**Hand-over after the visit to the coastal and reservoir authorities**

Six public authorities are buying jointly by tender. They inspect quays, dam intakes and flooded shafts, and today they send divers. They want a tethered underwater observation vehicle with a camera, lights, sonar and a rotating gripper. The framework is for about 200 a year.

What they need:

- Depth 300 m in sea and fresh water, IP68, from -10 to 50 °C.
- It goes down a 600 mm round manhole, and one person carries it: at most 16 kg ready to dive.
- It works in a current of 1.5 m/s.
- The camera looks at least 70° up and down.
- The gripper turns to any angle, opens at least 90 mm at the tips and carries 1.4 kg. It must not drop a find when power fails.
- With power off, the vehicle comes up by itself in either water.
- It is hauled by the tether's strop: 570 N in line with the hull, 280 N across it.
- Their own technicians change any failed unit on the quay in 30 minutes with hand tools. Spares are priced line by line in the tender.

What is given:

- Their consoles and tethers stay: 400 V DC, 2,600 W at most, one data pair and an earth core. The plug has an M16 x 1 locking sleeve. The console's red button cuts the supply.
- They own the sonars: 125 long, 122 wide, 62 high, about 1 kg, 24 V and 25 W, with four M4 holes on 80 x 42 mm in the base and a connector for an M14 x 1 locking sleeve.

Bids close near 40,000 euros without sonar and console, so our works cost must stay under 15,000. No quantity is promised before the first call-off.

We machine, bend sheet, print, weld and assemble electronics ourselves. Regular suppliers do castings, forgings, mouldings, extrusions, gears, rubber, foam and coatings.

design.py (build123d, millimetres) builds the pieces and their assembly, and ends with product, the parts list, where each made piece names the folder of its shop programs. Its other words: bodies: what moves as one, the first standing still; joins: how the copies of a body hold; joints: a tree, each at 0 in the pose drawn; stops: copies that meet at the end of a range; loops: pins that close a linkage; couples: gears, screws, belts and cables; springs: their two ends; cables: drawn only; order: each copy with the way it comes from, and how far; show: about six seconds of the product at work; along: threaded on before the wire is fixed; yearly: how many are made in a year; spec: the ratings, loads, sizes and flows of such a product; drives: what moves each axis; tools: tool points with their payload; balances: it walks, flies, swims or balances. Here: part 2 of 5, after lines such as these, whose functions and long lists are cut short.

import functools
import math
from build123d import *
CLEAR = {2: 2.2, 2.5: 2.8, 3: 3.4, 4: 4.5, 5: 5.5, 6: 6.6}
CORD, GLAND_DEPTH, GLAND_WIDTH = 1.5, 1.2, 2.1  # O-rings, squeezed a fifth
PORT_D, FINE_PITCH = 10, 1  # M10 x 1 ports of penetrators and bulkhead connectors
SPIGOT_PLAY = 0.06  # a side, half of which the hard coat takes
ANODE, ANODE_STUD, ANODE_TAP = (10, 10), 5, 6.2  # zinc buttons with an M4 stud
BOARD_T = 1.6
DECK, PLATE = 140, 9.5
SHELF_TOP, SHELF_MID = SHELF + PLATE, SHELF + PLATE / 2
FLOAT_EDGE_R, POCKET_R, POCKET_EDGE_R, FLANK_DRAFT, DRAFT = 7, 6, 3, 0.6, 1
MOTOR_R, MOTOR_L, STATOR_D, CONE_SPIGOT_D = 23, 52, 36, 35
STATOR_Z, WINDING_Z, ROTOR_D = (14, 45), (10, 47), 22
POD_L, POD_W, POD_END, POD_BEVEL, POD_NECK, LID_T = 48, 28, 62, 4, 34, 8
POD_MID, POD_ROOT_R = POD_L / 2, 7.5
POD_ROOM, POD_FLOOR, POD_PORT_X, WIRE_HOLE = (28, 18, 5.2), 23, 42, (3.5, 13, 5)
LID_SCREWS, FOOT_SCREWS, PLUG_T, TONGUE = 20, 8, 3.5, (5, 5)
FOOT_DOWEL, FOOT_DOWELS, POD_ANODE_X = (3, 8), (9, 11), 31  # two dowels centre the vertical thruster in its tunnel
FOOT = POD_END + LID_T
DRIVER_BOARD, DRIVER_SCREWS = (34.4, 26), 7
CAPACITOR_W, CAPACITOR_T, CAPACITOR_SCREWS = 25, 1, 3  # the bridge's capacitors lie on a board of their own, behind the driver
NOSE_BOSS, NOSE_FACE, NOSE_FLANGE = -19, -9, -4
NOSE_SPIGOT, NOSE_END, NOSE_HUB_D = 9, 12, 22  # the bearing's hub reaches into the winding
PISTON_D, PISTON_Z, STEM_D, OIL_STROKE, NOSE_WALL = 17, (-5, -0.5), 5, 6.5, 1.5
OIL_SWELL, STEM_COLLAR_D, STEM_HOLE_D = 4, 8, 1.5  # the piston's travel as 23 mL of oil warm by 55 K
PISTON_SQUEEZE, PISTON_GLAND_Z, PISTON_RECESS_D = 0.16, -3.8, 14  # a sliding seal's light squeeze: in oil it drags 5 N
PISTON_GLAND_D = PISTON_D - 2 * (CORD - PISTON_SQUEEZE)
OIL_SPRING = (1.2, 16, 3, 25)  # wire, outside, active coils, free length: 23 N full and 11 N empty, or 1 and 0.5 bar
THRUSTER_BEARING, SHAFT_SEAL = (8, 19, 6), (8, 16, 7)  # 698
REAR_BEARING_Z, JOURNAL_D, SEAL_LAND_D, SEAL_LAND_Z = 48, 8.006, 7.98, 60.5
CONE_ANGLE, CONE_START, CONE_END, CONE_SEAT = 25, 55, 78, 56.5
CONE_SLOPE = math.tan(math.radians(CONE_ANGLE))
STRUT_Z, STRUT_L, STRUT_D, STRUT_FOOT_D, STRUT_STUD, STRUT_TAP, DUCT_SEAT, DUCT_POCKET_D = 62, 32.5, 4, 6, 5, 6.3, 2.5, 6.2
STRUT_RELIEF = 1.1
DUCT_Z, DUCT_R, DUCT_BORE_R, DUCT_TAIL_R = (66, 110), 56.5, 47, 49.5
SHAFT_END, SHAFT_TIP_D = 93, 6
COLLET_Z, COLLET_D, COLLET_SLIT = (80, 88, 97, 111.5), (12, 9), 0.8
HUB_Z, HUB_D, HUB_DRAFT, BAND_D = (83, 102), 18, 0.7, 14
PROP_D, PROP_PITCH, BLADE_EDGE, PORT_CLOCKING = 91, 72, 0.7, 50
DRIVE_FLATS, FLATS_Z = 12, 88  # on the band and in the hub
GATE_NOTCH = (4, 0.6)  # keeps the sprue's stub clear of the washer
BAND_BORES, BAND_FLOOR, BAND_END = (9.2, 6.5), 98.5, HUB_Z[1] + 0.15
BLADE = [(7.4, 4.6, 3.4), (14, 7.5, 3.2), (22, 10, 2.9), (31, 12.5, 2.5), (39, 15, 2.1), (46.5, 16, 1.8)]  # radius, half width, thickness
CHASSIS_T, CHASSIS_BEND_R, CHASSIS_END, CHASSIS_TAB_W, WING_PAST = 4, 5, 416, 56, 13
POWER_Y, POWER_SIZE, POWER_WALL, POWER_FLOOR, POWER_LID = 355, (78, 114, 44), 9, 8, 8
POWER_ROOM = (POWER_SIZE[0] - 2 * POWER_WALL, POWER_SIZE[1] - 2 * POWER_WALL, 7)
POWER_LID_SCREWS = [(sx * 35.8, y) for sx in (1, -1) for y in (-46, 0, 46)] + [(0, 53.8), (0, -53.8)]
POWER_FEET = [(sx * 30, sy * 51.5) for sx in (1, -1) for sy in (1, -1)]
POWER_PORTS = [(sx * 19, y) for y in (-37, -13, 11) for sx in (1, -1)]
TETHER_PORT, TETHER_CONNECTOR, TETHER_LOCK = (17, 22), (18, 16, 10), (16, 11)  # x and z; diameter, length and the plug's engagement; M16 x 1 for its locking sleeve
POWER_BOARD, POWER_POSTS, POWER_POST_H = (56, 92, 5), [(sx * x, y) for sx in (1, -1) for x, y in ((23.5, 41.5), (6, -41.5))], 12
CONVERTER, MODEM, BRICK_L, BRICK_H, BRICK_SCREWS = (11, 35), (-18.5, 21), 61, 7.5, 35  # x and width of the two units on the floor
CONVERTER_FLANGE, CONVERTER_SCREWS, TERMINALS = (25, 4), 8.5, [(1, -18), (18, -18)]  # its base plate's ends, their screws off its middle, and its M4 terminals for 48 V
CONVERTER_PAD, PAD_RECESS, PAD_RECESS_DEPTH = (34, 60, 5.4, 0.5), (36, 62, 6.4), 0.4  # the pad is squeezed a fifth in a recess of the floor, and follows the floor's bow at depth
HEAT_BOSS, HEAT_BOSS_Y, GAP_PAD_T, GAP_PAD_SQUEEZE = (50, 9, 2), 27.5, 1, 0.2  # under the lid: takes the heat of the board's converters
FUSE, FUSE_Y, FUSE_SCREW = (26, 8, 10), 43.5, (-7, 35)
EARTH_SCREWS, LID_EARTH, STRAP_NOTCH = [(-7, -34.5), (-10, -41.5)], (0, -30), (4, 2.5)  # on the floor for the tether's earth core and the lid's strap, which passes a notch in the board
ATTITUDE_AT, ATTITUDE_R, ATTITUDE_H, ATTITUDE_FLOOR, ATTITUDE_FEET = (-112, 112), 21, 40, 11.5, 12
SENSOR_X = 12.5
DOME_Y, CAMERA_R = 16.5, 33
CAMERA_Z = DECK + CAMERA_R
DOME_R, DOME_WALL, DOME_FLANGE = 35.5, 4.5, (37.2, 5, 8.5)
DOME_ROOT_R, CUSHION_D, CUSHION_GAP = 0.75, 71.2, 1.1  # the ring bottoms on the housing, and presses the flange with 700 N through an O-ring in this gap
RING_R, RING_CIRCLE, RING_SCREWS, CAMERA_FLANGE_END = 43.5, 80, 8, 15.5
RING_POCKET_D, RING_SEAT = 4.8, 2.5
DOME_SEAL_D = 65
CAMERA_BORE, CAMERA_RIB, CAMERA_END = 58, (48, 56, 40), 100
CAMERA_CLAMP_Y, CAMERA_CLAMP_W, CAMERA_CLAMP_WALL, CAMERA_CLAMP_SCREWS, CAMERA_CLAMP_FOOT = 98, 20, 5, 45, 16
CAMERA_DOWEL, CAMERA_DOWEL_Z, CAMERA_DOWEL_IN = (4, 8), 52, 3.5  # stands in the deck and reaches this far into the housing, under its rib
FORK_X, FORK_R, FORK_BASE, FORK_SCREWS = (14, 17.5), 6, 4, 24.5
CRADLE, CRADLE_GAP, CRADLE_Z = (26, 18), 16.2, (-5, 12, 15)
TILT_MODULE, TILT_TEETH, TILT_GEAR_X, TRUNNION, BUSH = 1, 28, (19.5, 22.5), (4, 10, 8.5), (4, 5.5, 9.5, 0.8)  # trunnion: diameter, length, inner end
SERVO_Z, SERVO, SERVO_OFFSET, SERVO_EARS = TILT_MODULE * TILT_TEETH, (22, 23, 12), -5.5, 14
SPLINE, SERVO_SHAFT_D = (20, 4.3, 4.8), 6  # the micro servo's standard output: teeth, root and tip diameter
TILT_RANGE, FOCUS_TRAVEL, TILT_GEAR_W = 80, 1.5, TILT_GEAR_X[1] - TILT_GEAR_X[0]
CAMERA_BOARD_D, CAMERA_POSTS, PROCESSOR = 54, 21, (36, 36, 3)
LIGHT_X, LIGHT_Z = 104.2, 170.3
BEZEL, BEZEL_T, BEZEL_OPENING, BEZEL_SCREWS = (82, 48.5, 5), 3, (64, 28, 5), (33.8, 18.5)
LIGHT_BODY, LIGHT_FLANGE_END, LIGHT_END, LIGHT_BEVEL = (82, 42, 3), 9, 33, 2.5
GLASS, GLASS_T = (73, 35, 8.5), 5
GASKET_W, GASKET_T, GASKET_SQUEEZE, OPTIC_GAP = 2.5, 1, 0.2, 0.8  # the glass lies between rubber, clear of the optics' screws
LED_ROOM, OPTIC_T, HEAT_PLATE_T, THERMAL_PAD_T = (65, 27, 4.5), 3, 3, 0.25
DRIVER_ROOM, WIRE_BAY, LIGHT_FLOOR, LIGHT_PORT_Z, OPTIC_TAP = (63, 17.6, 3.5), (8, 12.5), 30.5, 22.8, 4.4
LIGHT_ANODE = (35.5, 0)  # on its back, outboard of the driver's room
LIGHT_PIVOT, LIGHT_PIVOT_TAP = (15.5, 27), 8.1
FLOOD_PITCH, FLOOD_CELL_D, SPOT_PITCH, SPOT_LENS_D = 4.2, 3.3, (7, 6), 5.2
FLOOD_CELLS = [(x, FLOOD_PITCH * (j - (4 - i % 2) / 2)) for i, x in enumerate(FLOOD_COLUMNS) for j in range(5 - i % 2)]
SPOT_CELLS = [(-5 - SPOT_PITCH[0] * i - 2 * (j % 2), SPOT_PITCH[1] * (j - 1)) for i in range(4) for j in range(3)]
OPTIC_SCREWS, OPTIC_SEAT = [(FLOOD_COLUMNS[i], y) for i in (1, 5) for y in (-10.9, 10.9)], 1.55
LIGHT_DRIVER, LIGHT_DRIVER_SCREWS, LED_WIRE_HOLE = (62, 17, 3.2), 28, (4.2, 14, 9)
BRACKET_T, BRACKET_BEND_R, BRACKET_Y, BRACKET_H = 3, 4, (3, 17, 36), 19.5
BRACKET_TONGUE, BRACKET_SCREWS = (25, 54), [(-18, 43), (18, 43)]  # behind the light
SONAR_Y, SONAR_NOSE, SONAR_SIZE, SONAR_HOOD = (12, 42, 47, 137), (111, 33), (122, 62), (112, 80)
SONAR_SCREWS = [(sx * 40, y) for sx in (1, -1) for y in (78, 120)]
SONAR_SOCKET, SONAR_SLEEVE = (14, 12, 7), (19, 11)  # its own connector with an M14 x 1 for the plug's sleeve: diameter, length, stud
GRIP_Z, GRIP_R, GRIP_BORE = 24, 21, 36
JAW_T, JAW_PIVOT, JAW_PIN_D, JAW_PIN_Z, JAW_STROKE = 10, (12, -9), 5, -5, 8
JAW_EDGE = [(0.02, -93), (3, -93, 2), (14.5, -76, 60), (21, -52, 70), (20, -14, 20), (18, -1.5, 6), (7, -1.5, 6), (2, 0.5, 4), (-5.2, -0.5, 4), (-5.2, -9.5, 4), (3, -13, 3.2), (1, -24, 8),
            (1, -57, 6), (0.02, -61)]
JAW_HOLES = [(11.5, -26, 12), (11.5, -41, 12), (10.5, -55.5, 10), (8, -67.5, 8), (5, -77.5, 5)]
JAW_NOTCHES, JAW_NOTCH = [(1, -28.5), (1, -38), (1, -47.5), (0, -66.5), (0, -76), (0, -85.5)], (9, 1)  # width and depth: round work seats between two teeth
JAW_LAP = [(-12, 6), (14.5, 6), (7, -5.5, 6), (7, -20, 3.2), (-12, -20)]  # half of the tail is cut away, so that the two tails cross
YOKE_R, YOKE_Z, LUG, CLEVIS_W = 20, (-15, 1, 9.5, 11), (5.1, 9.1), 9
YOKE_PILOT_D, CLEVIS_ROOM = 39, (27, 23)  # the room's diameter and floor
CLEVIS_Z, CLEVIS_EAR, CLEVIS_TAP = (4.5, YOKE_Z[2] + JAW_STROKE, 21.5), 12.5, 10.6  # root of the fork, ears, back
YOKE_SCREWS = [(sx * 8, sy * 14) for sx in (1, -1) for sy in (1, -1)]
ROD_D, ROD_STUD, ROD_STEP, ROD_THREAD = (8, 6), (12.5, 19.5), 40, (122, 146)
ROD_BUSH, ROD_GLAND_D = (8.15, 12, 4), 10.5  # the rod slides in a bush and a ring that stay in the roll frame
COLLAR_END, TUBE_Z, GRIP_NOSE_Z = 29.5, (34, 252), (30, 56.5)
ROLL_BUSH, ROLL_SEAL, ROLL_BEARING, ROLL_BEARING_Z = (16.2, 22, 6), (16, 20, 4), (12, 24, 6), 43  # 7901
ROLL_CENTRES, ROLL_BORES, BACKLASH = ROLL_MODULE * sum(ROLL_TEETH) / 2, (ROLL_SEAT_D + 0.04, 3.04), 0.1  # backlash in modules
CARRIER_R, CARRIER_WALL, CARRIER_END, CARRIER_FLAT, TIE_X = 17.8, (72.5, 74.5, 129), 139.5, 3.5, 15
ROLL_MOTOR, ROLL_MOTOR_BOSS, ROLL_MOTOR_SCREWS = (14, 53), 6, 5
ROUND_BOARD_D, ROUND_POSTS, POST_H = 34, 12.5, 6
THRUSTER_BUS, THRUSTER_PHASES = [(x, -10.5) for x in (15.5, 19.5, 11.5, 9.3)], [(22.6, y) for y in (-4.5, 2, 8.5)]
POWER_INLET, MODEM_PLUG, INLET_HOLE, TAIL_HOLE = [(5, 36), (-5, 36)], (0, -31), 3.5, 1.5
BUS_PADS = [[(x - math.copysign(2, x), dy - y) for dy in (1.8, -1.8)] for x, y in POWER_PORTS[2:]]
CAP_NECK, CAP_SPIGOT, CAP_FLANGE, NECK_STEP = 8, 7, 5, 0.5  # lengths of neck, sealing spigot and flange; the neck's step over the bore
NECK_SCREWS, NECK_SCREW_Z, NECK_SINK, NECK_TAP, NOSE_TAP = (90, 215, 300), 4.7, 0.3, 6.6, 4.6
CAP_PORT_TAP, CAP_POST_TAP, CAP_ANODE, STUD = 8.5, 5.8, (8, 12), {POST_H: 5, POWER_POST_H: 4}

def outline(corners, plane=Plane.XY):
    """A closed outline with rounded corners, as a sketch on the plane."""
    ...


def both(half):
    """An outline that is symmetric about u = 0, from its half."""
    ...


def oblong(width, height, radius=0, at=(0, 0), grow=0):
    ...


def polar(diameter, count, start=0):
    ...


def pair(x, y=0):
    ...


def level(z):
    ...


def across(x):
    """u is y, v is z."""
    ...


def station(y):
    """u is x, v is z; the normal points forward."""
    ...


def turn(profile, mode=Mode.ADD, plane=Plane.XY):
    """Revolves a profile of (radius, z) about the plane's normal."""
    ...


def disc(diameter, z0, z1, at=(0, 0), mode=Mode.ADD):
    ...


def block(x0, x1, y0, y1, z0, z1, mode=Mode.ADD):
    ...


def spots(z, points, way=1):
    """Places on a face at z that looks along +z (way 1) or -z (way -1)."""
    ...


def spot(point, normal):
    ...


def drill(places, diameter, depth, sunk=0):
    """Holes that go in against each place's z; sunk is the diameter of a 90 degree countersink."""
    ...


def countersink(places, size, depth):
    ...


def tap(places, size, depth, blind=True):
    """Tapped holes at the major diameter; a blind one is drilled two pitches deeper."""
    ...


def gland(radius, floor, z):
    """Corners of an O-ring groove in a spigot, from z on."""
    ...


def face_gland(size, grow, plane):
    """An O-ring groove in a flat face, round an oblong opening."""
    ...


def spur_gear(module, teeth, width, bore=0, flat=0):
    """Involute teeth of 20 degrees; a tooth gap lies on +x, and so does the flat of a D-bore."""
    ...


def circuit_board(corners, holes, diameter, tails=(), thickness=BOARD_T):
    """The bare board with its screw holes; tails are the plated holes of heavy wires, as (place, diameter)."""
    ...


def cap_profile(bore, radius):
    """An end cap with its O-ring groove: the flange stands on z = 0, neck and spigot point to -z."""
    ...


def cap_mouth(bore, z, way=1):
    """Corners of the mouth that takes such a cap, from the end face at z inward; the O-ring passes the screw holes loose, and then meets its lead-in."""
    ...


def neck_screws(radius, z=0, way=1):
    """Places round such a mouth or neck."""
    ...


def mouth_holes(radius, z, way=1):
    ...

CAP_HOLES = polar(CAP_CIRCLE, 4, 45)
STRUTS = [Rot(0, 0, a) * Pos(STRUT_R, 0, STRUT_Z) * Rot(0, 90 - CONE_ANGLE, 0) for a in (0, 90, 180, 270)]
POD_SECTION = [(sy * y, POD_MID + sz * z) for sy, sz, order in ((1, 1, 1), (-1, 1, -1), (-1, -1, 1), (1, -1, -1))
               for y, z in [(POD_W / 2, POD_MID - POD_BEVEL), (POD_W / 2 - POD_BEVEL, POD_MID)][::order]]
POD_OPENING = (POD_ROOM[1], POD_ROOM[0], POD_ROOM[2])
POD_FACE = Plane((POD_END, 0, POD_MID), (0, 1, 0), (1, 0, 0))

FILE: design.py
TONGUE_X = POD_END - PLUG_T - TONGUE[0] / 2
DRIVER_AT = Location(Plane((TONGUE_X, -BOARD_T / 2, POD_MID), (-1, 0, 0), (0, 1, 0)))


def pod_end(x, offset):
    return [spot((x, 0, POD_MID + s * offset), (1, 0, 0)) for s in (1, -1)]


def foot_dowels(x):
    return [spot((x, s * FOOT_DOWELS[0], POD_MID + s * FOOT_DOWELS[1]), (1, 0, 0)) for s in (1, -1)]


def make_thruster_housing():
    """Oil-filled motor can with the driver's pod; the stator stops on the step in its bore. The oil is no piece"""
    with BuildPart() as housing:
        disc(2 * MOTOR_R, 0, MOTOR_L)
        block(0, POD_NECK, -POD_W / 2, POD_W / 2, 0, POD_L)
        fillet([e for e in housing.edges().filter_by(Axis.Z) if 0 < e.center().X < MOTOR_R - 1], POD_ROOT_R)
        extrude(outline(POD_SECTION, across(POD_NECK)), POD_END - POD_NECK)
        drill(spots(0, [(0, 0)], -1), STATOR_D, STATOR_Z[1], STATOR_D + 1)
        drill(spots(MOTOR_L, [(0, 0)]), CONE_SPIGOT_D, MOTOR_L, CONE_SPIGOT_D + 1)
        extrude(outline(oblong(*POD_OPENING), POD_FACE), POD_FLOOR - POD_END, mode=Mode.SUBTRACT)
        face_gland(POD_OPENING, 2, POD_FACE)
        drill([spot((POD_FLOOR, *WIRE_HOLE[:2]), (1, 0, 0))], WIRE_HOLE[2], 7)
        tap(spots(0, CAP_HOLES, -1) + spots(MOTOR_L, CAP_HOLES), 2.5, 6.8)
        tap(pod_end(POD_END, LID_SCREWS), 3, 6.5)
        tap(spots(0, [(POD_PORT_X, 0)], -1), PORT_D, POD_MID - 8, blind=False)
        tap(spots(POD_L, [(POD_PORT_X, 0)]), 5, POD_MID - 8, blind=False)
        tap(spots(POD_L, [(POD_ANODE_X, 0)]), 4, ANODE_TAP)
    return housing.part


TONGUE_HOLES = [DRIVER_AT * Pos(0, s * y) for y in (DRIVER_SCREWS, CAPACITOR_SCREWS) for s in (1, -1)]
CAPACITOR_AT = DRIVER_AT * Pos(0, 0, -TONGUE[1] - CAPACITOR_T)
CAPACITOR_HOLES = [(0, CAPACITOR_SCREWS), (0, -CAPACITOR_SCREWS)]


def make_pod_lid():
    """Closes the pod, carries the driver and its capacitor board on a tongue, and is the thruster's foot."""
    with BuildPart() as lid:
        extrude(outline(POD_SECTION, across(POD_END)), LID_T)
        extrude(outline(oblong(*POD_OPENING, grow=-0.1), POD_FACE), -PLUG_T)
        block(POD_END - PLUG_T - TONGUE[0], POD_END - PLUG_T, -BOARD_T / 2, -BOARD_T / 2 - TONGUE[1], POD_MID - 10, POD_MID + 10)
        drill(pod_end(FOOT, LID_SCREWS), CLEAR[3], LID_T)
        drill(pod_end(FOOT, LID_SCREWS), 6, 3.5)
        tap(pod_end(FOOT, FOOT_SCREWS), 4, 7.2)
        drill(foot_dowels(FOOT), FOOT_DOWEL[0] + 0.1, FOOT_DOWEL[1] - CHASSIS_T + 0.5)
        tap(TONGUE_HOLES, 2, TONGUE[1], blind=False)
    return lid.part


def make_thruster_board():
    length, width = DRIVER_BOARD
    return circuit_board(oblong(length, width, 1, (length / 2 - 2.4, 0)), [(0, DRIVER_SCREWS), (0, -DRIVER_SCREWS)], CLEAR[2],
                         [(place, TAIL_HOLE) for place in THRUSTER_BUS[:2] + THRUSTER_PHASES])


def make_capacitor_board():
    """Its parts face the driver, and the supply's two cores run on through the driver's holes into its own"""
    length = DRIVER_BOARD[0]
    return circuit_board(oblong(length, CAPACITOR_W, 1, (length / 2 - 2.4, 0)), CAPACITOR_HOLES, CLEAR[2], [(place, TAIL_HOLE) for place in THRUSTER_BUS[:2]], CAPACITOR_T)


def make_thruster_nose():
    """Holds the front bearing and the oil compensator; sea water reaches the piston past its stem."""
    spigot, seat = STATOR_D / 2 - SPIGOT_PLAY, NOSE_END - THRUSTER_BEARING[2]
    bore = THRUSTER_BEARING[1] / 2 + 0.01
    with BuildPart() as nose:
        turn([(STEM_D / 2 + 0.2, NOSE_BOSS), (9, NOSE_BOSS), (10.5, NOSE_BOSS + 1.5), (10.5, NOSE_FACE), (17.8, NOSE_FACE, 3), (17.8, NOSE_FLANGE), (MOTOR_R - 0.3, NOSE_FLANGE),
              (MOTOR_R, NOSE_FLANGE + 0.3), (MOTOR_R, 0), (spigot, 0), *gland(spigot, STATOR_D / 2 - GLAND_DEPTH, 2), (spigot, NOSE_SPIGOT - 1), (spigot - 1, NOSE_SPIGOT),
              (NOSE_HUB_D / 2, NOSE_SPIGOT), (NOSE_HUB_D / 2, NOSE_END - 0.4), (NOSE_HUB_D / 2 - 0.4, NOSE_END), (bore + 0.4, NOSE_END), (bore, NOSE_END - 0.4), (bore, seat),
              (PISTON_D / 2 + 0.3, seat), (PISTON_D / 2, seat - 0.6), (PISTON_D / 2, NOSE_BOSS + NOSE_WALL), (STEM_D / 2 + 0.2, NOSE_BOSS + NOSE_WALL)])
        drill(spots(0, CAP_HOLES), CLEAR[2.5], -NOSE_FLANGE)
    return nose.part


STEM_HOLE = spot((STEM_D / 2, 0, NOSE_BOSS - STEM_HOLE_D / 2), (1, 0, 0))
SPRING_L = PISTON_Z[0] - NOSE_BOSS - NOSE_WALL


def make_oil_indicator():
    """Compensator piston; its stem stands proud of the nose while the thruster is full, and a pin through it holds the spring back until the oil plug is in"""
    skirt, tip, (front, back), stop = PISTON_D / 2 - 0.08, NOSE_BOSS - OIL_STROKE, PISTON_Z, NOSE_BOSS + NOSE_WALL + OIL_SWELL
    with BuildPart() as piston:
        turn([(0, tip), (STEM_D / 2 - 0.6, tip), (STEM_D / 2, tip + 0.6), (STEM_D / 2, stop), (STEM_COLLAR_D / 2, stop), (STEM_COLLAR_D / 2, front), (skirt - 0.3, front), (skirt, front + 0.3),
              *gland(skirt, PISTON_GLAND_D / 2, PISTON_GLAND_Z), (skirt, back), (0, back)])
        drill(spots(back, [(0, 0)]), PISTON_RECESS_D, 0.3)
        drill([STEM_HOLE], STEM_HOLE_D, STEM_D)
    return piston.part


def make_compensator_spring():
    wire, outside, _, _ = OIL_SPRING
    with BuildPart() as spring:
        disc(outside, 0, SPRING_L)
        disc(outside - 2 * wire, 0, SPRING_L, mode=Mode.SUBTRACT)
    return spring.part


def make_thruster_cone():
    """Holds two bearings and the shaft seal, and the duct's struts."""
    spigot, bore, seal = CONE_SPIGOT_D / 2 - SPIGOT_PLAY, THRUSTER_BEARING[1] / 2 - 0.005, SHAFT_SEAL[1] / 2 - 0.02
    start, seat, lip = REAR_BEARING_Z - 0.5, REAR_BEARING_Z + 2 * THRUSTER_BEARING[2] + 0.1, CONE_END - SHAFT_SEAL[2]
    with BuildPart() as cone:
        turn([(bore + 0.4, start), (spigot - 0.4, start), (spigot, start + 0.4), *gland(spigot, CONE_SPIGOT_D / 2 - GLAND_DEPTH, start + 1.3), (spigot, MOTOR_L), (MOTOR_R, MOTOR_L),
              (MOTOR_R, CONE_START), (MOTOR_R - (CONE_END - CONE_START) * CONE_SLOPE, CONE_END), (seal + 0.5, CONE_END), (seal, CONE_END - 0.5), (seal, lip), (7, lip), (7, seat + 0.5),
              (8, seat + 0.5), (8, seat), (bore, seat), (bore, start + 0.4)])
        drill(spots(CONE_SEAT, CAP_HOLES), CLEAR[2.5], CONE_SEAT - MOTOR_L)
        drill(spots(CONE_END, CAP_HOLES), 5, CONE_END - CONE_SEAT)
        tap(STRUTS, 3, STRUT_STUD + 0.8)
    return cone.part


def make_thruster_shaft():
    journal, land, body, tip, start = JOURNAL_D / 2, SEAL_LAND_D / 2, 5, SHAFT_TIP_D / 2, NOSE_END - THRUSTER_BEARING[2]
    step = COLLET_Z[0] - 0.5
    with BuildPart() as shaft:
        turn([(0, start), (journal - 0.4, start), (journal, start + 0.4), (journal, NOSE_END), (body - 0.3, NOSE_END), (body, NOSE_END + 0.3), (body, REAR_BEARING_Z), (journal, REAR_BEARING_Z),
              (journal, SEAL_LAND_Z), (land, SEAL_LAND_Z), (land, step - 1), (land - 0.5, step), (tip, step), (tip, SHAFT_END - 0.4), (tip - 0.4, SHAFT_END), (0, SHAFT_END)])
    return shaft.part


def make_collet():
    """The nut draws its slit taper into the band, which shuts it on the shaft"""
    z0, z1, z2, z3 = COLLET_Z
    big, neck = COLLET_D[0] / 2, COLLET_D[1] / 2
    with BuildPart() as collet:
        turn([(0, z0), (big, z0), (neck, z1), (neck, z2), (2.3, z2), (2.3, z2 + 2), (3, z2 + 2), (3, z3 - 0.7), (2.3, z3), (0, z3)])
        drill(spots(z0, [(0, 0)], -1), SHAFT_TIP_D - 0.02, SHAFT_END - z0, SHAFT_TIP_D + 0.6)
        drill(spots(z0, [(0, 0)], -1), SHAFT_TIP_D - 0.2, SHAFT_END - z0 + 1)
        block(-COLLET_SLIT / 2, COLLET_SLIT / 2, -big, big, z0, SHAFT_END - 1, Mode.SUBTRACT)
    return collet.part


def make_collet_band():
    """Its sleeve runs through the hub, so that the nut bears on metal; two flats drive the propeller."""
    slope = (COLLET_D[0] - COLLET_D[1]) / 2 / (COLLET_Z[1] - COLLET_Z[0])
    z0, sleeve, (room, hole) = COLLET_Z[0] + 0.5, BAND_D / 2 - 0.1, (d / 2 for d in BAND_BORES)
    with BuildPart() as band:
        turn([(COLLET_D[0] / 2 - 0.5 * slope, z0), (HUB_D / 2 - 0.4, z0), (HUB_D / 2, z0 + 0.4), (HUB_D / 2, HUB_Z[0]), (sleeve, HUB_Z[0]), (sleeve, BAND_END - 0.4), (sleeve - 0.4, BAND_END),
              (hole, BAND_END), (hole, BAND_FLOOR), (room, BAND_FLOOR), (room, COLLET_Z[0] + (COLLET_D[0] / 2 - room) / slope)])
        for side in (1, -1):
            block(side * DRIVE_FLATS / 2, side * HUB_D, -HUB_D, HUB_D, FLATS_Z, BAND_END, Mode.SUBTRACT)
    return band.part


BLADE_Z = sum(HUB_Z) / 2


def blade_rise(radius, half):
    """How far a blade's edge lies above its middle, on a helix of the propeller's pitch."""
    return PROP_PITCH * math.atan2(half, radius) / (2 * math.pi)


def blade(hand):
    """Lens sections with blunt edges, lofted from the hub out."""
    sections = []
    for radius, half, thick in BLADE:
        rise = hand * blade_rise(radius, half)
        belly = thick / 2 * math.hypot(1, rise / half)
        edge = lambda s, up: Vector(radius, s * half, BLADE_Z + s * rise + up * BLADE_EDGE / 2)
        faces = [Edge.make_spline([edge(-up, up), Vector(radius, 0, BLADE_Z + up * belly), edge(up, up)]) for up in (1, -1)]
        sections.append(Face(Wire([faces[0], Edge.make_line(edge(1, 1), edge(1, -1)), faces[1], Edge.make_line(edge(-1, -1), edge(-1, 1))])))
    with BuildPart() as wing:
        loft(sections)
        disc(PROP_D, HUB_Z[0] - 5, HUB_Z[1] + 5, mode=Mode.INTERSECT)
    return wing.part


def hub_profile():
    (z0, z1), r, lean = HUB_Z, HUB_D / 2, math.tan(math.radians(HUB_DRAFT))
    return [(BAND_D / 2 + (z1 - z0) * lean, z0), (r, z0), (r - (z1 - z0) * lean, z1), (BAND_D / 2, z1)]


def hub_flats():
    """Two lands in the hub's bore, which bear on the band's flats."""
    foot, reach = FLATS_Z + 0.5, BAND_D / 2 + 0.3
    lean = (HUB_Z[1] - foot) * math.tan(math.radians(HUB_DRAFT))
    with BuildPart() as lands:
        for side in (1, -1):
            face = side * (DRIVE_FLATS / 2 + 0.08)
            extrude(outline([(face + side * lean, foot), (side * reach, foot), (side * reach, HUB_Z[1]), (face, HUB_Z[1])], station(4)), 8)
    return lands.part


def gate_notch():
    (width, depth), top = GATE_NOTCH, HUB_Z[1]
    return extrude(outline(both([(width / 2, top - depth), (width / 2 + depth, top)]), across(0)), HUB_D / 2 + 1)


def propeller(hand):
    wing, lands, notch = blade(hand), hub_flats(), gate_notch()
    with BuildPart() as prop:
        with PolarLocations(0, 3):
            add(wing)
        turn(hub_profile())
        add(lands)
        add(notch, mode=Mode.SUBTRACT)
    return prop.part


def make_right_propeller():
    return propeller(1)


def make_left_propeller():
    return propeller(-1)


def make_strut():
    r, foot = STRUT_D / 2, STRUT_FOOT_D / 2
    with BuildPart() as strut:
        turn([(0, -STRUT_STUD), (1.15, -STRUT_STUD), (1.5, 0.35 - STRUT_STUD), (1.5, -STRUT_RELIEF), (1.15, -STRUT_RELIEF), (1.15, 0), (r, 0), (r, STRUT_L - 14), (foot, STRUT_L - 6), (foot, STRUT_L), (0, STRUT_L)])
        tap(spots(STRUT_L, [(0, 0)]), 3, STRUT_TAP)
    return strut.part


def make_duct():
    """Foil-section nozzle; its conical inlet rests on the ends of the four struts."""
    z0, z1 = DUCT_Z
    seat = (STRUTS[0] * Pos(0, 0, STRUT_L + 0.09)).position
    inlet = lambda z: seat.X - (z - seat.Z) * CONE_SLOPE
    throat = seat.Z + (seat.X - DUCT_BORE_R) / CONE_SLOPE
    with BuildPart() as duct:
        turn([(inlet(z0), z0, 1.5), (DUCT_R, z0, 1.5), (DUCT_R, z0 + 12, 90), (DUCT_TAIL_R, z1, 1), (DUCT_BORE_R, z1, 1), (DUCT_BORE_R, throat, 8)])
        drill([s * Pos(0, 0, STRUT_L + DUCT_SEAT) for s in STRUTS], CLEAR[3], DUCT_SEAT + 1)
        drill([s * Pos(0, 0, STRUT_L + DUCT_SEAT + 10) for s in STRUTS], DUCT_POCKET_D, 10)
    return duct.part


def make_stator():
    with BuildPart() as stator:
        disc(STATOR_D - 0.05, *STATOR_Z)
        disc(STATOR_D - 4, *WINDING_Z)
        disc(ROTOR_D + 1, *WINDING_Z, mode=Mode.SUBTRACT)
    return stator.part


def make_rotor():
    with BuildPart() as rotor:
        disc(ROTOR_D, STATOR_Z[0] - 1, STATOR_Z[1] + 1)
        disc(10.04, 0, MOTOR_L, mode=Mode.SUBTRACT)
    return rotor.part


# ================================================================ power and communications module
POWER_AT = Pos(0, POWER_Y, DECK + CHASSIS_T)
POWER_H = POWER_SIZE[2]
MODEM_HOLES = [(MODEM[0], end * BRICK_SCREWS) for end in (1, -1)]
CONVERTER_HOLES = [(CONVERTER[0] + side * CONVERTER_SCREWS, end * BRICK_SCREWS) for side in (1, -1) for end in (1, -1)]
HEAT_BOSS_H = POWER_POST_H - GAP_PAD_T + GAP_PAD_SQUEEZE
TETHER_AT = spot((TETHER_PORT[0], POWER_SIZE[1] / 2, TETHER_PORT[1]), (0, 1, 0))


def make_power_housing():
    with BuildPart() as housing:
        extrude(outline(oblong(*POWER_SIZE[:2], 6)), POWER_H)
        extrude(outline(oblong(*POWER_ROOM), level(POWER_FLOOR)), POWER_H, mode=Mode.SUBTRACT)
        extrude(outline(oblong(*PAD_RECESS, (CONVERTER[0], 0)), level(POWER_FLOOR)), -PAD_RECESS_DEPTH, mode=Mode.SUBTRACT)
        face_gland(POWER_ROOM, 2, level(POWER_H))
        tap(spots(POWER_H, POWER_LID_SCREWS), 3, 7)
        tap(spots(0, POWER_FEET, -1), 4, 12.6)
        tap(spots(POWER_FLOOR, [*CONVERTER_HOLES, *MODEM_HOLES, FUSE_SCREW, *EARTH_SCREWS]), 3, 4.8)
        tap([TETHER_AT], PORT_D, POWER_WALL, blind=False)
    return housing.part


def make_power_lid():
    with BuildPart() as lid:
        extrude(outline(oblong(*POWER_SIZE[:2], 6)), POWER_LID)
        drill(spots(POWER_LID, POWER_LID_SCREWS), CLEAR[3], POWER_LID)
        extrude(outline(oblong(*HEAT_BOSS, (0, HEAT_BOSS_Y))), -HEAT_BOSS_H)
        drill(spots(POWER_LID, POWER_PORTS), PORT_D + 0.2, POWER_LID)
        tap(spots(POWER_LID, [(0, HEAT_BOSS_Y)]), 4, ANODE_TAP)
        tap(spots(0, [*POWER_POSTS, LID_EARTH], -1), 3, 4.8)
    return lid.part


def make_gap_pad():
    with BuildPart() as pad:
        extrude(outline(oblong(*HEAT_BOSS, (0, HEAT_BOSS_Y))), GAP_PAD_T)
    return pad.part


def make_power_board():
    tails = [((x, -y), INLET_HOLE) for x, y in POWER_INLET] + [(place, TAIL_HOLE) for pads in BUS_PADS for place in pads]
    (width, length, r), (notch, depth) = POWER_BOARD, STRAP_NOTCH
    edge = both([(width / 2, -length / 2, r), (width / 2, length / 2, r), (notch / 2, length / 2, 0.8), (notch / 2, length / 2 - depth, 1.5)])
    return circuit_board(edge, [(x, -y) for x, y in POWER_POSTS], 3.2, tails)


def brick(x, width, flange, holes):
    extrude(outline(oblong(width, BRICK_L, at=(x, 0))), BRICK_H)
    extrude(outline(oblong(flange[0], 2 * BRICK_SCREWS + 8, 3, (x, 0))), flange[1])
    drill(spots(flange[1], holes), CLEAR[3], flange[1])


def make_tether_modem():
    with BuildPart() as unit:
        brick(*MODEM, (12, 2.5), MODEM_HOLES)
    return unit.part


def make_bus_converter():
    """Four screws clamp its aluminium base plate on the pad, across which its 52 W (77 at peak) drop 3 to 4 K."""
    with BuildPart() as unit:
        brick(*CONVERTER, CONVERTER_FLANGE, CONVERTER_HOLES)
        drill(spots(BRICK_H, TERMINALS), 4, 6.2)
    return unit.part


def make_converter_pad():
    with BuildPart() as pad:
        extrude(outline(oblong(*CONVERTER_PAD[:3], (CONVERTER[0], 0))), CONVERTER_PAD[3])
    return pad.part


def make_fuse_holder():
    length, width, height = FUSE
    with BuildPart() as holder:
        extrude(outline(oblong(length, width, 1, (0, FUSE_Y))), height)
        block(FUSE_SCREW[0] - 4, FUSE_SCREW[0] + 4, FUSE_SCREW[1] - 3.5, FUSE_Y, 0, 2.5)
        drill(spots(2.5, [FUSE_SCREW]), CLEAR[3], 2.5)
    return holder.part


# ================================================================ end caps and the attitude module
CAP_INSIDE = -CAP_NECK - CAP_SPIGOT
ROUND_HOLES, CAMERA_HOLES = polar(2 * ROUND_POSTS, 2, 90), polar(2 * CAMERA_POSTS, 4, 45)


def end_cap(bore, radius, posts, sensor=False):
    with BuildPart() as cap:
        turn(cap_profile(bore, radius))
        tap(spots(CAP_FLANGE, [(0, 0)]), PORT_D, CAP_PORT_TAP, blind=False)
        tap(spots(CAP_INSIDE, posts, -1), 3, CAP_POST_TAP)
        tap(neck_screws(bore / 2 + NECK_STEP), 3, NECK_TAP)
        tap(spots(CAP_FLANGE, [CAP_ANODE]), 4, ANODE_TAP)
        if sensor:
            tap(spots(CAP_FLANGE, [(-SENSOR_X, 0)]), 5, 7, blind=False)
            drill(spots(CAP_FLANGE, [(-SENSOR_X, 0)]), 4.2, CAP_FLANGE - CAP_INSIDE)
    return cap.part


def make_attitude_housing():
    r = GRIP_BORE / 2
    with BuildPart() as housing:
        turn([(0, 0), (ATTITUDE_R - 0.5, 0), (ATTITUDE_R, 0.5), (ATTITUDE_R, ATTITUDE_H), *cap_mouth(GRIP_BORE, ATTITUDE_H), (r, ATTITUDE_FLOOR), (0, ATTITUDE_FLOOR)])
        tap(spots(0, pair(ATTITUDE_FEET), -1), 4, 7.6)
        mouth_holes(ATTITUDE_R, ATTITUDE_H)
    return housing.part


def make_attitude_cap():
    return end_cap(GRIP_BORE, ATTITUDE_R, ROUND_HOLES, sensor=True)


def make_attitude_board():
    return circuit_board(ROUND_BOARD_D, ROUND_HOLES, 3.2)


# ================================================================ camera: origin at the dome's centre, z aft, y down
CAMERA_AT = Location(Plane((0, DOME_Y, CAMERA_Z), (1, 0, 0), (0, 1, 0)))
RING_HOLES, FORK_HOLES = polar(RING_CIRCLE, RING_SCREWS), polar(2 * FORK_SCREWS, 2, 90)
SERVO_HOLES = [spot((FORK_X[1], SERVO_OFFSET + s * SERVO_EARS, SERVO_Z), (1, 0, 0)) for s in (1, -1)]
CAMERA_SCREWS, CAMERA_DOWEL_HOLE = [(0, 5), (0, -5)], spot((0, CAMERA_R, CAMERA_DOWEL_Z), (0, 1, 0))
CLAMP_HOLES = [spot((x, 0.5 - CAMERA_R + CAMERA_CLAMP_FOOT, 0), (0, 1, 0)) for x, _ in pair(CAMERA_CLAMP_SCREWS)]


def make_camera_housing():
    face, bore, (rib0, rib1, rib_d) = DOME_FLANGE[2], CAMERA_BORE / 2, CAMERA_RIB
    lip, seal = DOME_R - DOME_WALL - 0.1, (DOME_SEAL_D + CORD) / 2
    with BuildPart() as housing:
        turn([(bore, face - 2), (lip - 0.4, face - 2), (lip, face - 1.6), (lip, face), (RING_R, face), (RING_R, CAMERA_FLANGE_END - 1), (RING_R - 1, CAMERA_FLANGE_END), (CAMERA_R, CAMERA_FLANGE_END, 0.8),
              (CAMERA_R, CAMERA_END), *cap_mouth(CAMERA_BORE, CAMERA_END), (bore, rib1), (rib_d / 2, rib1), (rib_d / 2, rib0), (bore, rib0)])
        turn(oblong(GLAND_WIDTH, GLAND_DEPTH, at=(seal, face + GLAND_DEPTH / 2)), Mode.SUBTRACT)
        tap(spots(face, RING_HOLES, -1), 2.5, CAMERA_FLANGE_END - face, blind=False)
        tap(spots(rib0, FORK_HOLES, -1), 3, rib1 - rib0, blind=False)
        drill([CAMERA_DOWEL_HOLE], CAMERA_DOWEL[0] + 0.1, CAMERA_DOWEL_IN + 0.5)
        mouth_holes(CAMERA_R, CAMERA_END)
    return housing.part


def dome_skin(radius, z):
    """A hemisphere that runs on to z as a skirt with one degree of draft."""
    lean = math.radians(DRAFT)
    with BuildPart() as skin:
        with BuildSketch(Plane.XZ):
            with BuildLine():
                arc = CenterArc((0, 0), radius, -90, 90 - DRAFT)
                Polyline(arc @ 1, ((radius + z * math.sin(lean)) / math.cos(lean), z), (0, z), arc @ 0)
            make_face()
        revolve(axis=Axis.Z)
    return skin.part

def make_dome():
    radius, z0, z1 = DOME_FLANGE
    outside, inside = dome_skin(DOME_R, z1), dome_skin(DOME_R - DOME_WALL, z1)
    with BuildPart() as dome:
        add(outside)
        turn([(0, z0), (radius - 0.06, z0), (radius, z1), (0, z1)])
        fillet(dome.edges().filter_by(GeomType.CIRCLE).filter_by_position(Axis.Z, z0 - 0.01, z0 + 0.01).sort_by(SortBy.RADIUS)[0], DOME_ROOT_R)
        add(inside, mode=Mode.SUBTRACT)
    return dome.part


def make_dome_ring():
    radius, z0, z1 = DOME_FLANGE
    with BuildPart() as ring:
        turn([(DOME_R + 0.4, 0), (RING_R - 0.6, 0), (RING_R, 0.6), (RING_R, z1), (radius + 0.45, z1), (radius + 0.45, z0 - CUSHION_GAP), (DOME_R + 0.4, z0 - CUSHION_GAP)])
        drill(spots(0, RING_HOLES, -1), CLEAR[2.5], z1)
        drill(spots(0, RING_HOLES, -1), RING_POCKET_D, RING_SEAT)
    return ring.part


def make_camera_cap():
    return end_cap(CAMERA_BORE, CAMERA_R, CAMERA_HOLES)


def make_camera_board():
    return circuit_board(CAMERA_BOARD_D, CAMERA_HOLES, 3.2)


def make_camera_clamp():
    """Arch that draws the camera down on the frame"""
    inner, outer, foot, low = CAMERA_R, CAMERA_R + CAMERA_CLAMP_WALL, CAMERA_CLAMP_SCREWS + 6, 0.5 - CAMERA_R
    top = low + CAMERA_CLAMP_FOOT
    with BuildPart() as clamp:
        extrude(outline(both([(foot, low), (foot, top), (outer, top, 3.2), (outer, outer, outer - 0.01)])), CAMERA_CLAMP_W / 2, both=True)
        extrude(outline(both([(inner, low), (inner, 0)])), CAMERA_CLAMP_W / 2, both=True, mode=Mode.SUBTRACT)
        disc(2 * inner, -CAMERA_CLAMP_W, CAMERA_CLAMP_W, mode=Mode.SUBTRACT)
        drill(CLAMP_HOLES, CLEAR[4], CAMERA_CLAMP_FOOT)
    return clamp.part


def make_camera_fork():
    """Carries the cradle's bushes and the tilt servo"""
    base, (x0, x1), (_, length, width) = CAMERA_RIB[0], FORK_X, SERVO
    arm = [(-FORK_R, -FORK_R, FORK_R - 0.01), (FORK_R, -FORK_R, FORK_R - 0.01), (FORK_R, 8), (12.5, 20), (12.5, base), (-22.5, base), (-22.5, 22), (-FORK_R, 8)]
    with BuildPart() as fork:
        disc(CAMERA_BORE - 0.5, base - FORK_BASE, base)
        disc(20, base - FORK_BASE, base, mode=Mode.SUBTRACT)
        for side in (1, -1):
            extrude(outline(arm, across(side * x0)), side * (x1 - x0))
            drill([spot((side * x1, 0, 0), (side, 0, 0))], BUSH[1] - 0.03, x1 - x0)
        block(x0, x1, SERVO_OFFSET - length / 2 - 0.2, SERVO_OFFSET + length / 2 + 0.2, SERVO_Z - width / 2 - 0.2, SERVO_Z + width / 2 + 0.2, Mode.SUBTRACT)
        drill(SERVO_HOLES, 2.4, x1 - x0)
        drill(spots(base, FORK_HOLES), CLEAR[3], FORK_BASE)
    return fork.part


def make_camera_cradle():
    front, seat, back = CRADLE_Z
    with BuildPart() as cradle:
        block(-CRADLE[0] / 2, CRADLE[0] / 2, -CRADLE[1] / 2, CRADLE[1] / 2, front, back)
        block(-CRADLE_GAP / 2, CRADLE_GAP / 2, -CRADLE[1], CRADLE[1], front, seat, Mode.SUBTRACT)
        drill([spot((s * CRADLE[0] / 2, 0, 0), (s, 0, 0)) for s in (1, -1)], TRUNNION[0] - 0.02, (CRADLE[0] - CRADLE_GAP) / 2, TRUNNION[0] + 0.6)
        drill(spots(back, CAMERA_SCREWS), CLEAR[2], back - seat)
    return cradle.part


def make_tilt_wheel():
    """In one with the journal that is pressed into the cradle"""
    teeth, r, end = spur_gear(TILT_MODULE, TILT_TEETH, TILT_GEAR_W), TRUNNION[0] / 2, TRUNNION[2] - TILT_GEAR_X[0]
    with BuildPart() as wheel:
        add(teeth)
        turn([(0, end), (r - 0.4, end), (r, end + 0.4), (r, 0), (0, 0)])
    return wheel.part


def spline(play=0):
    teeth, root, tip = SPLINE
    return [p for corners in zip(polar(tip + play, teeth), polar(root + play, teeth, 180 / teeth)) for p in corners]


def make_servo_gear():
    teeth = spur_gear(TILT_MODULE, TILT_TEETH, TILT_GEAR_W, SPLINE[1])
    with BuildPart() as gear:
        add(teeth)
        extrude(outline(spline(0.04)), TILT_GEAR_W, mode=Mode.SUBTRACT)
    return gear.part


def make_servo_shaft():
    with BuildPart() as shaft:
        extrude(outline(spline()), TILT_GEAR_W - 0.2)
        disc(SERVO_SHAFT_D, -7, 0)
        drill(spots(TILT_GEAR_W - 0.2, [(0, 0)]), 2.5, 5.5)
    return shaft.part


def make_camera_module():
    with BuildPart() as camera:
        block(-8, 8, -8, 8, -6, CRADLE_Z[1])
        turn([(0, -6), (12, -6), (12, -13), (9.1, -13), (9.1, -12), (10, -12), (10, -7.5), (0, -7.5)])
        drill(spots(CRADLE_Z[1], CAMERA_SCREWS), 2, 4)
    return camera.part


def make_lens():
    with BuildPart() as lens:
        turn([(0, -7.5), (9.95, -7.5), (9.95, -12 + FOCUS_TRAVEL), (9, -12 + FOCUS_TRAVEL), (9, -21), (7.5, -21), (7, -19.5), (3.5, -20.5, 8), (0, -20.5)])
    return lens.part


def make_tilt_servo():
    height, length, width = SERVO
    top = FORK_X[1] + 1
    with BuildPart() as servo:
        block(top - height, top, SERVO_OFFSET - length / 2, SERVO_OFFSET + length / 2, SERVO_Z - width / 2, SERVO_Z + width / 2)
        block(FORK_X[0] - 2.5, FORK_X[0], SERVO_OFFSET - SERVO_EARS - 2, SERVO_OFFSET + SERVO_EARS + 2, SERVO_Z - width / 2, SERVO_Z + width / 2)
        drill(SERVO_HOLES, 2, 7)
        drill([spot((top, 0, SERVO_Z), (1, 0, 0))], SERVO_SHAFT_D + 0.1, 6)
    return servo.part


def make_video_processor():
    """A square board, which leaves the servo's socket on the round one uncovered."""
    with BuildPart() as unit:
        extrude(outline(oblong(*PROCESSOR)), BOARD_T)
        block(-11, 11, -16, 16, BOARD_T, 7)
        drill(spots(BOARD_T, CAMERA_HOLES), 3.2, BOARD_T)
    return unit.part


# ================================================================ lights: origin on the bezel's face, z aft, x outboard
LIGHTS = [Location(Plane((s * LIGHT_X, 0, LIGHT_Z), (s, 0, 0), (0, 1, 0))) for s in (1, -1)]
BEZEL_HOLES = [(sx * BEZEL_SCREWS[0], sy * BEZEL_SCREWS[1]) for sx in (1, -1) for sy in (1, -1)]
OPTIC_HOLES = [(s * x, y) for s in (1, -1) for x, y in OPTIC_SCREWS]
GLASS_SEAT = BEZEL_T + GASKET_T - GASKET_SQUEEZE + GLASS_T
LED_FACE = GLASS_SEAT + OPTIC_GAP + OPTIC_T
LED_BACK = LED_FACE + BOARD_T
HEAT_FACE = LED_BACK + THERMAL_PAD_T
LEDGE = HEAT_FACE + HEAT_PLATE_T
DRIVER_BACK = LEDGE + THERMAL_PAD_T
LIGHT_PIVOTS = [spot((sx * LIGHT_BODY[0] / 2, sy * LIGHT_PIVOT[0], LIGHT_PIVOT[1]), (sx, 0, 0)) for sx in (1, -1) for sy in (1, -1)]
LIGHT_PORT = spot((-LIGHT_BODY[0] / 2, 0, LIGHT_PORT_Z), (-1, 0, 0))


def make_light_housing():
    with BuildPart() as housing:
        extrude(outline(oblong(*BEZEL), level(BEZEL_T)), LIGHT_FLANGE_END - BEZEL_T)
        extrude(outline(oblong(*LIGHT_BODY), level(LIGHT_FLANGE_END)), LIGHT_END - LIGHT_FLANGE_END)
        chamfer(housing.faces().sort_by(Axis.Z)[-1].edges(), LIGHT_BEVEL)
        extrude(outline(oblong(*GLASS, grow=0.1)), GLASS_SEAT, mode=Mode.SUBTRACT)
        face_gland(LED_ROOM, 2, Plane((0, 0, GLASS_SEAT), (1, 0, 0), (0, 0, -1)))
        extrude(outline(oblong(*LED_ROOM)), LEDGE, mode=Mode.SUBTRACT)
        extrude(outline(oblong(*DRIVER_ROOM)), LIGHT_FLOOR, mode=Mode.SUBTRACT)
        extrude(outline(oblong(*WIRE_BAY, 3.2, (0, WIRE_BAY[1] / 2))), LIGHT_FLOOR, mode=Mode.SUBTRACT)
        tap(spots(LEDGE, OPTIC_HOLES, -1), 2, OPTIC_TAP)
        tap(spots(BEZEL_T, BEZEL_HOLES, -1), 3, 5.8)
        tap(LIGHT_PIVOTS, 4, LIGHT_PIVOT_TAP)
        tap([LIGHT_PORT], PORT_D, 12, blind=False)
        tap(spots(LIGHT_END, [LIGHT_ANODE]), 4, ANODE_TAP)
    return housing.part


def make_bezel():
    with BuildPart() as bezel:
        extrude(outline(oblong(*BEZEL)), BEZEL_T)
        extrude(outline(oblong(*BEZEL_OPENING)), BEZEL_T, mode=Mode.SUBTRACT)
        countersink(spots(0, BEZEL_HOLES, -1), 3, BEZEL_T)
    return bezel.part


def make_light_window():
    with BuildPart() as window:
        extrude(outline(oblong(*GLASS), level(GLASS_SEAT)), -GLASS_T)
    return window.part


def make_window_gasket():
    """Presses the glass on its O-ring, whatever the glass's thickness"""
    with BuildPart() as gasket:
        extrude(outline(oblong(*GLASS), level(GLASS_SEAT - GLASS_T)), -GASKET_T)
        extrude(outline(oblong(*GLASS, grow=-GASKET_W), level(GLASS_SEAT - GLASS_T)), -GASKET_T, mode=Mode.SUBTRACT)
    return gasket.part


def optic_outline(side):
    x, y, r = LED_ROOM[0] / 2 - 0.2, LED_ROOM[1] / 2 - 0.2, LED_ROOM[2] - 0.2
    return [(side * 1.5, -y), (side * x, -y, r), (side * x, y, r), (side * 1.5, y)]


def optic_seats(side):
    """Notches for the screws' heads, open to the edge."""
    face = LED_FACE - OPTIC_T
    for x, y in OPTIC_SCREWS:
        extrude(outline(oblong(4.3, 8.3, 2.14, (side * x, y + math.copysign(2, y))), level(face)), OPTIC_SEAT, mode=Mode.SUBTRACT)
    drill(spots(face, [(side * x, y) for x, y in OPTIC_SCREWS], -1), CLEAR[2], OPTIC_T)


def make_flood_reflector():
    with BuildPart() as reflector:
        extrude(outline(optic_outline(1), level(LED_FACE)), -OPTIC_T)
        drill(spots(LED_FACE, FLOOD_CELLS), FLOOD_CELL_D, OPTIC_T)
        optic_seats(1)
    return reflector.part


def make_spot_optic():
    with BuildPart() as optic:
        extrude(outline(optic_outline(-1), level(LED_FACE)), -OPTIC_T)
        drill(spots(LED_FACE - OPTIC_T, SPOT_CELLS, -1), 2.8, OPTIC_T, SPOT_LENS_D)
        optic_seats(-1)
    return optic.part


def make_heat_plate():
    """Carries the LED board in front and the driver behind, and is screwed on heat paste to the housing's ledge"""
    with BuildPart() as plate:
        extrude(outline(oblong(*LED_ROOM, grow=-0.2), level(HEAT_FACE)), HEAT_PLATE_T)
        drill(spots(LEDGE, OPTIC_HOLES), CLEAR[2], HEAT_PLATE_T)
        tap(spots(LEDGE, pair(LIGHT_DRIVER_SCREWS)), 2, HEAT_PLATE_T, blind=False)
        extrude(outline(oblong(*LED_WIRE_HOLE[:2], 2.05, (0, LED_WIRE_HOLE[2])), level(HEAT_FACE)), HEAT_PLATE_T, mode=Mode.SUBTRACT)
    return plate.part


def thermal_pad(corners, holes):
    """Insulates a board from the heat plate"""
    with BuildPart() as pad:
        extrude(outline(corners), THERMAL_PAD_T)
        drill(spots(THERMAL_PAD_T, holes), CLEAR[2], THERMAL_PAD_T)
        extrude(outline(oblong(*LED_WIRE_HOLE[:2], 2.05, (0, LED_WIRE_HOLE[2]))), THERMAL_PAD_T, mode=Mode.SUBTRACT)
    return pad.part


def make_led_board():
    return circuit_board(oblong(*LED_ROOM, grow=-0.2), OPTIC_HOLES, CLEAR[2])


def make_light_board():
    return circuit_board(oblong(*LIGHT_DRIVER), pair(LIGHT_DRIVER_SCREWS), CLEAR[2])


PIVOT_H = LIGHT_Z - LIGHT_PIVOT[0] - DECK


def make_light_bracket():
    t, r, half, (front, root, back) = BRACKET_T, BRACKET_BEND_R, LIGHT_BODY[0] / 2, BRACKET_Y
    with BuildPart() as bracket:
        extrude(outline(both([(half + t, 0, r + t), (half + t, BRACKET_H), (half, BRACKET_H), (half, t, r)]), station(back)), back - root)
        for side in (1, -1):
            extrude(outline([(front, r + t + 1.5, 1), (root, r + t + 1.5), (root, BRACKET_H), (front, BRACKET_H, 2)], across(side * half)), side * t)
            drill([spot((side * (half + t), LIGHT_PIVOT[1], PIVOT_H), (side, 0, 0))], CLEAR[4], t)
        extrude(outline(both([(BRACKET_TONGUE[0], back), (*BRACKET_TONGUE, 5)])), t)
        drill(spots(t, BRACKET_SCREWS), CLEAR[4], t)
    return bracket.part


# ================================================================ sonar: blue anodised body, black boot and transducers
SONAR_FACE_Z = SHELF_TOP + 1 + SONAR_NOSE[1] / 2
SONAR_PORT = Location(Plane((-28, SONAR_Y[3], 88), (0, 0, 1), (0, 1, 0)))


def sonar_section(y):
    half, top = SONAR_SIZE[0] / 2, SHELF_TOP + SONAR_SIZE[1]
    return outline(both([(half - 3, SHELF_TOP, 6), (half - 2, 84, 14), (41, top, 14)]), station(y))


def sonar_nose(y, grow=0):
    return outline(oblong(*SONAR_NOSE, 13, (0, SONAR_FACE_Z), grow), station(y))


def receiver_face():
    return outline(oblong(97, 10.5, 2, (0, SONAR_FACE_Z - 1)), station(SONAR_Y[0]))


def make_sonar_body():
    front, seam, _, back = SONAR_Y
    with BuildPart() as body:
        extrude(sonar_section(back), back - seam)
        block(-70, 70, seam, SONAR_HOOD[0], SONAR_HOOD[1], 130, Mode.SUBTRACT)
        extrude(sonar_nose(seam, -3.5), seam - front)
        extrude(receiver_face(), -4, mode=Mode.SUBTRACT)
        drill(spots(SHELF_TOP, SONAR_SCREWS, -1), 4, 8)
        drill([SONAR_PORT], PORT_D, SONAR_SOCKET[2])
    return body.part


def make_sonar_boot():
    (front, seam, shoulder, _), (end, skirt) = SONAR_Y, SONAR_HOOD
    with BuildPart() as boot:
        extrude(sonar_nose(shoulder), shoulder - front)
        fillet(boot.faces().sort_by(Axis.Y)[0].edges(), 2)
        extrude(sonar_section(end), end - shoulder)
        turn([(0, 88), (38, 88), (38, 106), (37, 106), (37, 107.5), (39, 107.5), (39, 113, 3), (0, 116)], plane=Plane((0, 64.5, 0)))
        block(-70, 70, seam, end, 50, skirt, Mode.SUBTRACT)
        extrude(sonar_nose(seam, -3.5), seam - front, mode=Mode.SUBTRACT)
    return boot.part


def make_sonar_receiver():
    with BuildPart() as receiver:
        extrude(receiver_face(), -4)
    return receiver.part


# ================================================================ gripper: z aft along its axis, y down
GRIP_AT = Location(Plane((0, 0, GRIP_Z), (1, 0, 0), (0, 1, 0)))
JAW_PLANE = Plane((0, JAW_T / 2, 0), (1, 0, 0), (0, -1, 0))  # u is x, v is z
JAW_LEVER = Vector(-JAW_PIVOT[0], JAW_PIN_Z - JAW_PIVOT[1])
JAW_OPEN = 2 * math.degrees(math.atan2(JAW_STROKE / 2, JAW_PIVOT[0]))
TIE_HOLES, MOUNT_SCREWS = pair(TIE_X), polar(2 * TIE_X, 2, 60)
ROLL_MOTOR_HOLES = pair(ROLL_MOTOR_SCREWS, -ROLL_CENTRES)


def make_jaw():
    """The port jaw; the other is the same piece turned over."""
    pivot, way, (width, depth) = Vector(*JAW_PIVOT), JAW_LEVER.normalized(), JAW_NOTCH
    radius = round(width ** 2 / (8 * depth) + depth / 2, 1)
    with BuildPart() as jaw:
        extrude(outline(JAW_EDGE, JAW_PLANE), JAW_T)
        extrude(outline(JAW_LAP, JAW_PLANE), JAW_T / 2 + 0.1, mode=Mode.SUBTRACT)
        drill([spot((x + depth - radius, JAW_T / 2, z), (0, 1, 0)) for x, z in JAW_NOTCHES], 2 * radius, JAW_T)
        for x, z, d in [*JAW_HOLES, (*JAW_PIVOT, JAW_PIN_D + 0.03)]:
            drill([spot((x, JAW_T / 2, z), (0, 1, 0))], d, JAW_T)
        with BuildSketch(JAW_PLANE):
            SlotCenterPoint(pivot + way * (JAW_PIVOT[0] + JAW_LEVER.length) / 2, pivot + way * (JAW_LEVER.length + 0.2), JAW_PIN_D + 0.06)
        extrude(amount=JAW_T, mode=Mode.SUBTRACT)
    return jaw.part


def make_jaw_pin():
    """The groove takes a DIN 6799 clip of 3.2."""
    r, grip = JAW_PIN_D / 2 - 0.015, 2 * LUG[1] + 0.1
    with BuildPart() as pin:
        turn([(0, 4), (3.1, 4), (3.5, 3.6), (3.5, 0), (r, 0), (r, -grip), (1.6, -grip), (1.6, -grip - 0.7), (r, -grip - 0.7), (r, -grip - 1.7), (r - 0.4, -grip - 2.1), (0, -grip - 2.1)])
    return pin.part


def make_jaw_yoke():
    front, face, seat, end = YOKE_Z
    slot, r = CLEVIS_W / 2 + 0.1, YOKE_PILOT_D / 2 + 0.03
    with BuildPart() as yoke:
        turn([(0, front), (YOKE_R - 2.5, front), (YOKE_R, front + 2.5), (YOKE_R, 5), (GRIP_R, 6), (GRIP_R, end), (r, end), (r, seat), (0, seat)])
        for y0, y1 in ((-LUG[0], LUG[0]), (LUG[1], GRIP_R), (-LUG[1], -GRIP_R)):
            block(-GRIP_R, GRIP_R, y0, y1, front, face, Mode.SUBTRACT)
        extrude(outline(oblong(2 * slot, 2 * LUG[1] + 4.4, 2.1), level(front)), end - front, mode=Mode.SUBTRACT)
        drill(spots(face, YOKE_SCREWS, -1), CLEAR[3], seat - face)
        drill([spot((x, -LUG[1], JAW_PIVOT[1]), (0, -1, 0)) for x, _ in pair(JAW_PIVOT[0])], JAW_PIN_D, 2 * LUG[1])
    return yoke.part


def make_clevis():
    """Slides in the yoke and keeps the push rod from turning in the head; its ears meet the yoke when the jaws are wide open."""
    (inner, outer), (root, ear, end) = LUG, CLEVIS_Z
    with BuildPart() as clevis:
        half = [(inner, root, 2.1), (inner, JAW_PIN_Z - 4.5), (outer, JAW_PIN_Z - 4.5), (outer, ear - 4.4), (outer - 2.2, ear - 4.4, 2.1), (outer - 2.2, ear, 2.1), (CLEVIS_EAR, ear), (CLEVIS_EAR, end)]
        extrude(outline(both(half), across(-CLEVIS_W / 2)), CLEVIS_W)
        drill([spot((0, -outer, JAW_PIN_Z), (0, -1, 0))], JAW_PIN_D, 2 * outer)
        tap(spots(end, [(0, 0)]), ROD_D[1], CLEVIS_TAP)
    return clevis.part


def make_push_rod():
    """Its stud is set in the clevis with high-strength thread lock"""
    (tip, neck), body, big, small, end = ROD_STUD, CLEVIS_Z[2], ROD_D[0] / 2 - 0.025, ROD_D[1] / 2, ROD_THREAD[1]
    with BuildPart() as rod:
        turn([(0, tip), (small - 0.7, tip), (small, tip + 0.7), (small, neck), (small - 0.7, neck), (small - 0.7, body), (big, body),
              (big, ROD_STEP - 2), (small, ROD_STEP), (small, end - 0.7), (small - 0.7, end), (0, end)])
    return rod.part


CIRCLIP_Z = ROLL_BEARING_Z + 2 * ROLL_BEARING[2]
ROD_GLAND_Z, ROLL_SEAL_Z = CLEVIS_ROOM[1] + ROD_BUSH[2], GRIP_NOSE_Z[0] + ROLL_BUSH[2]
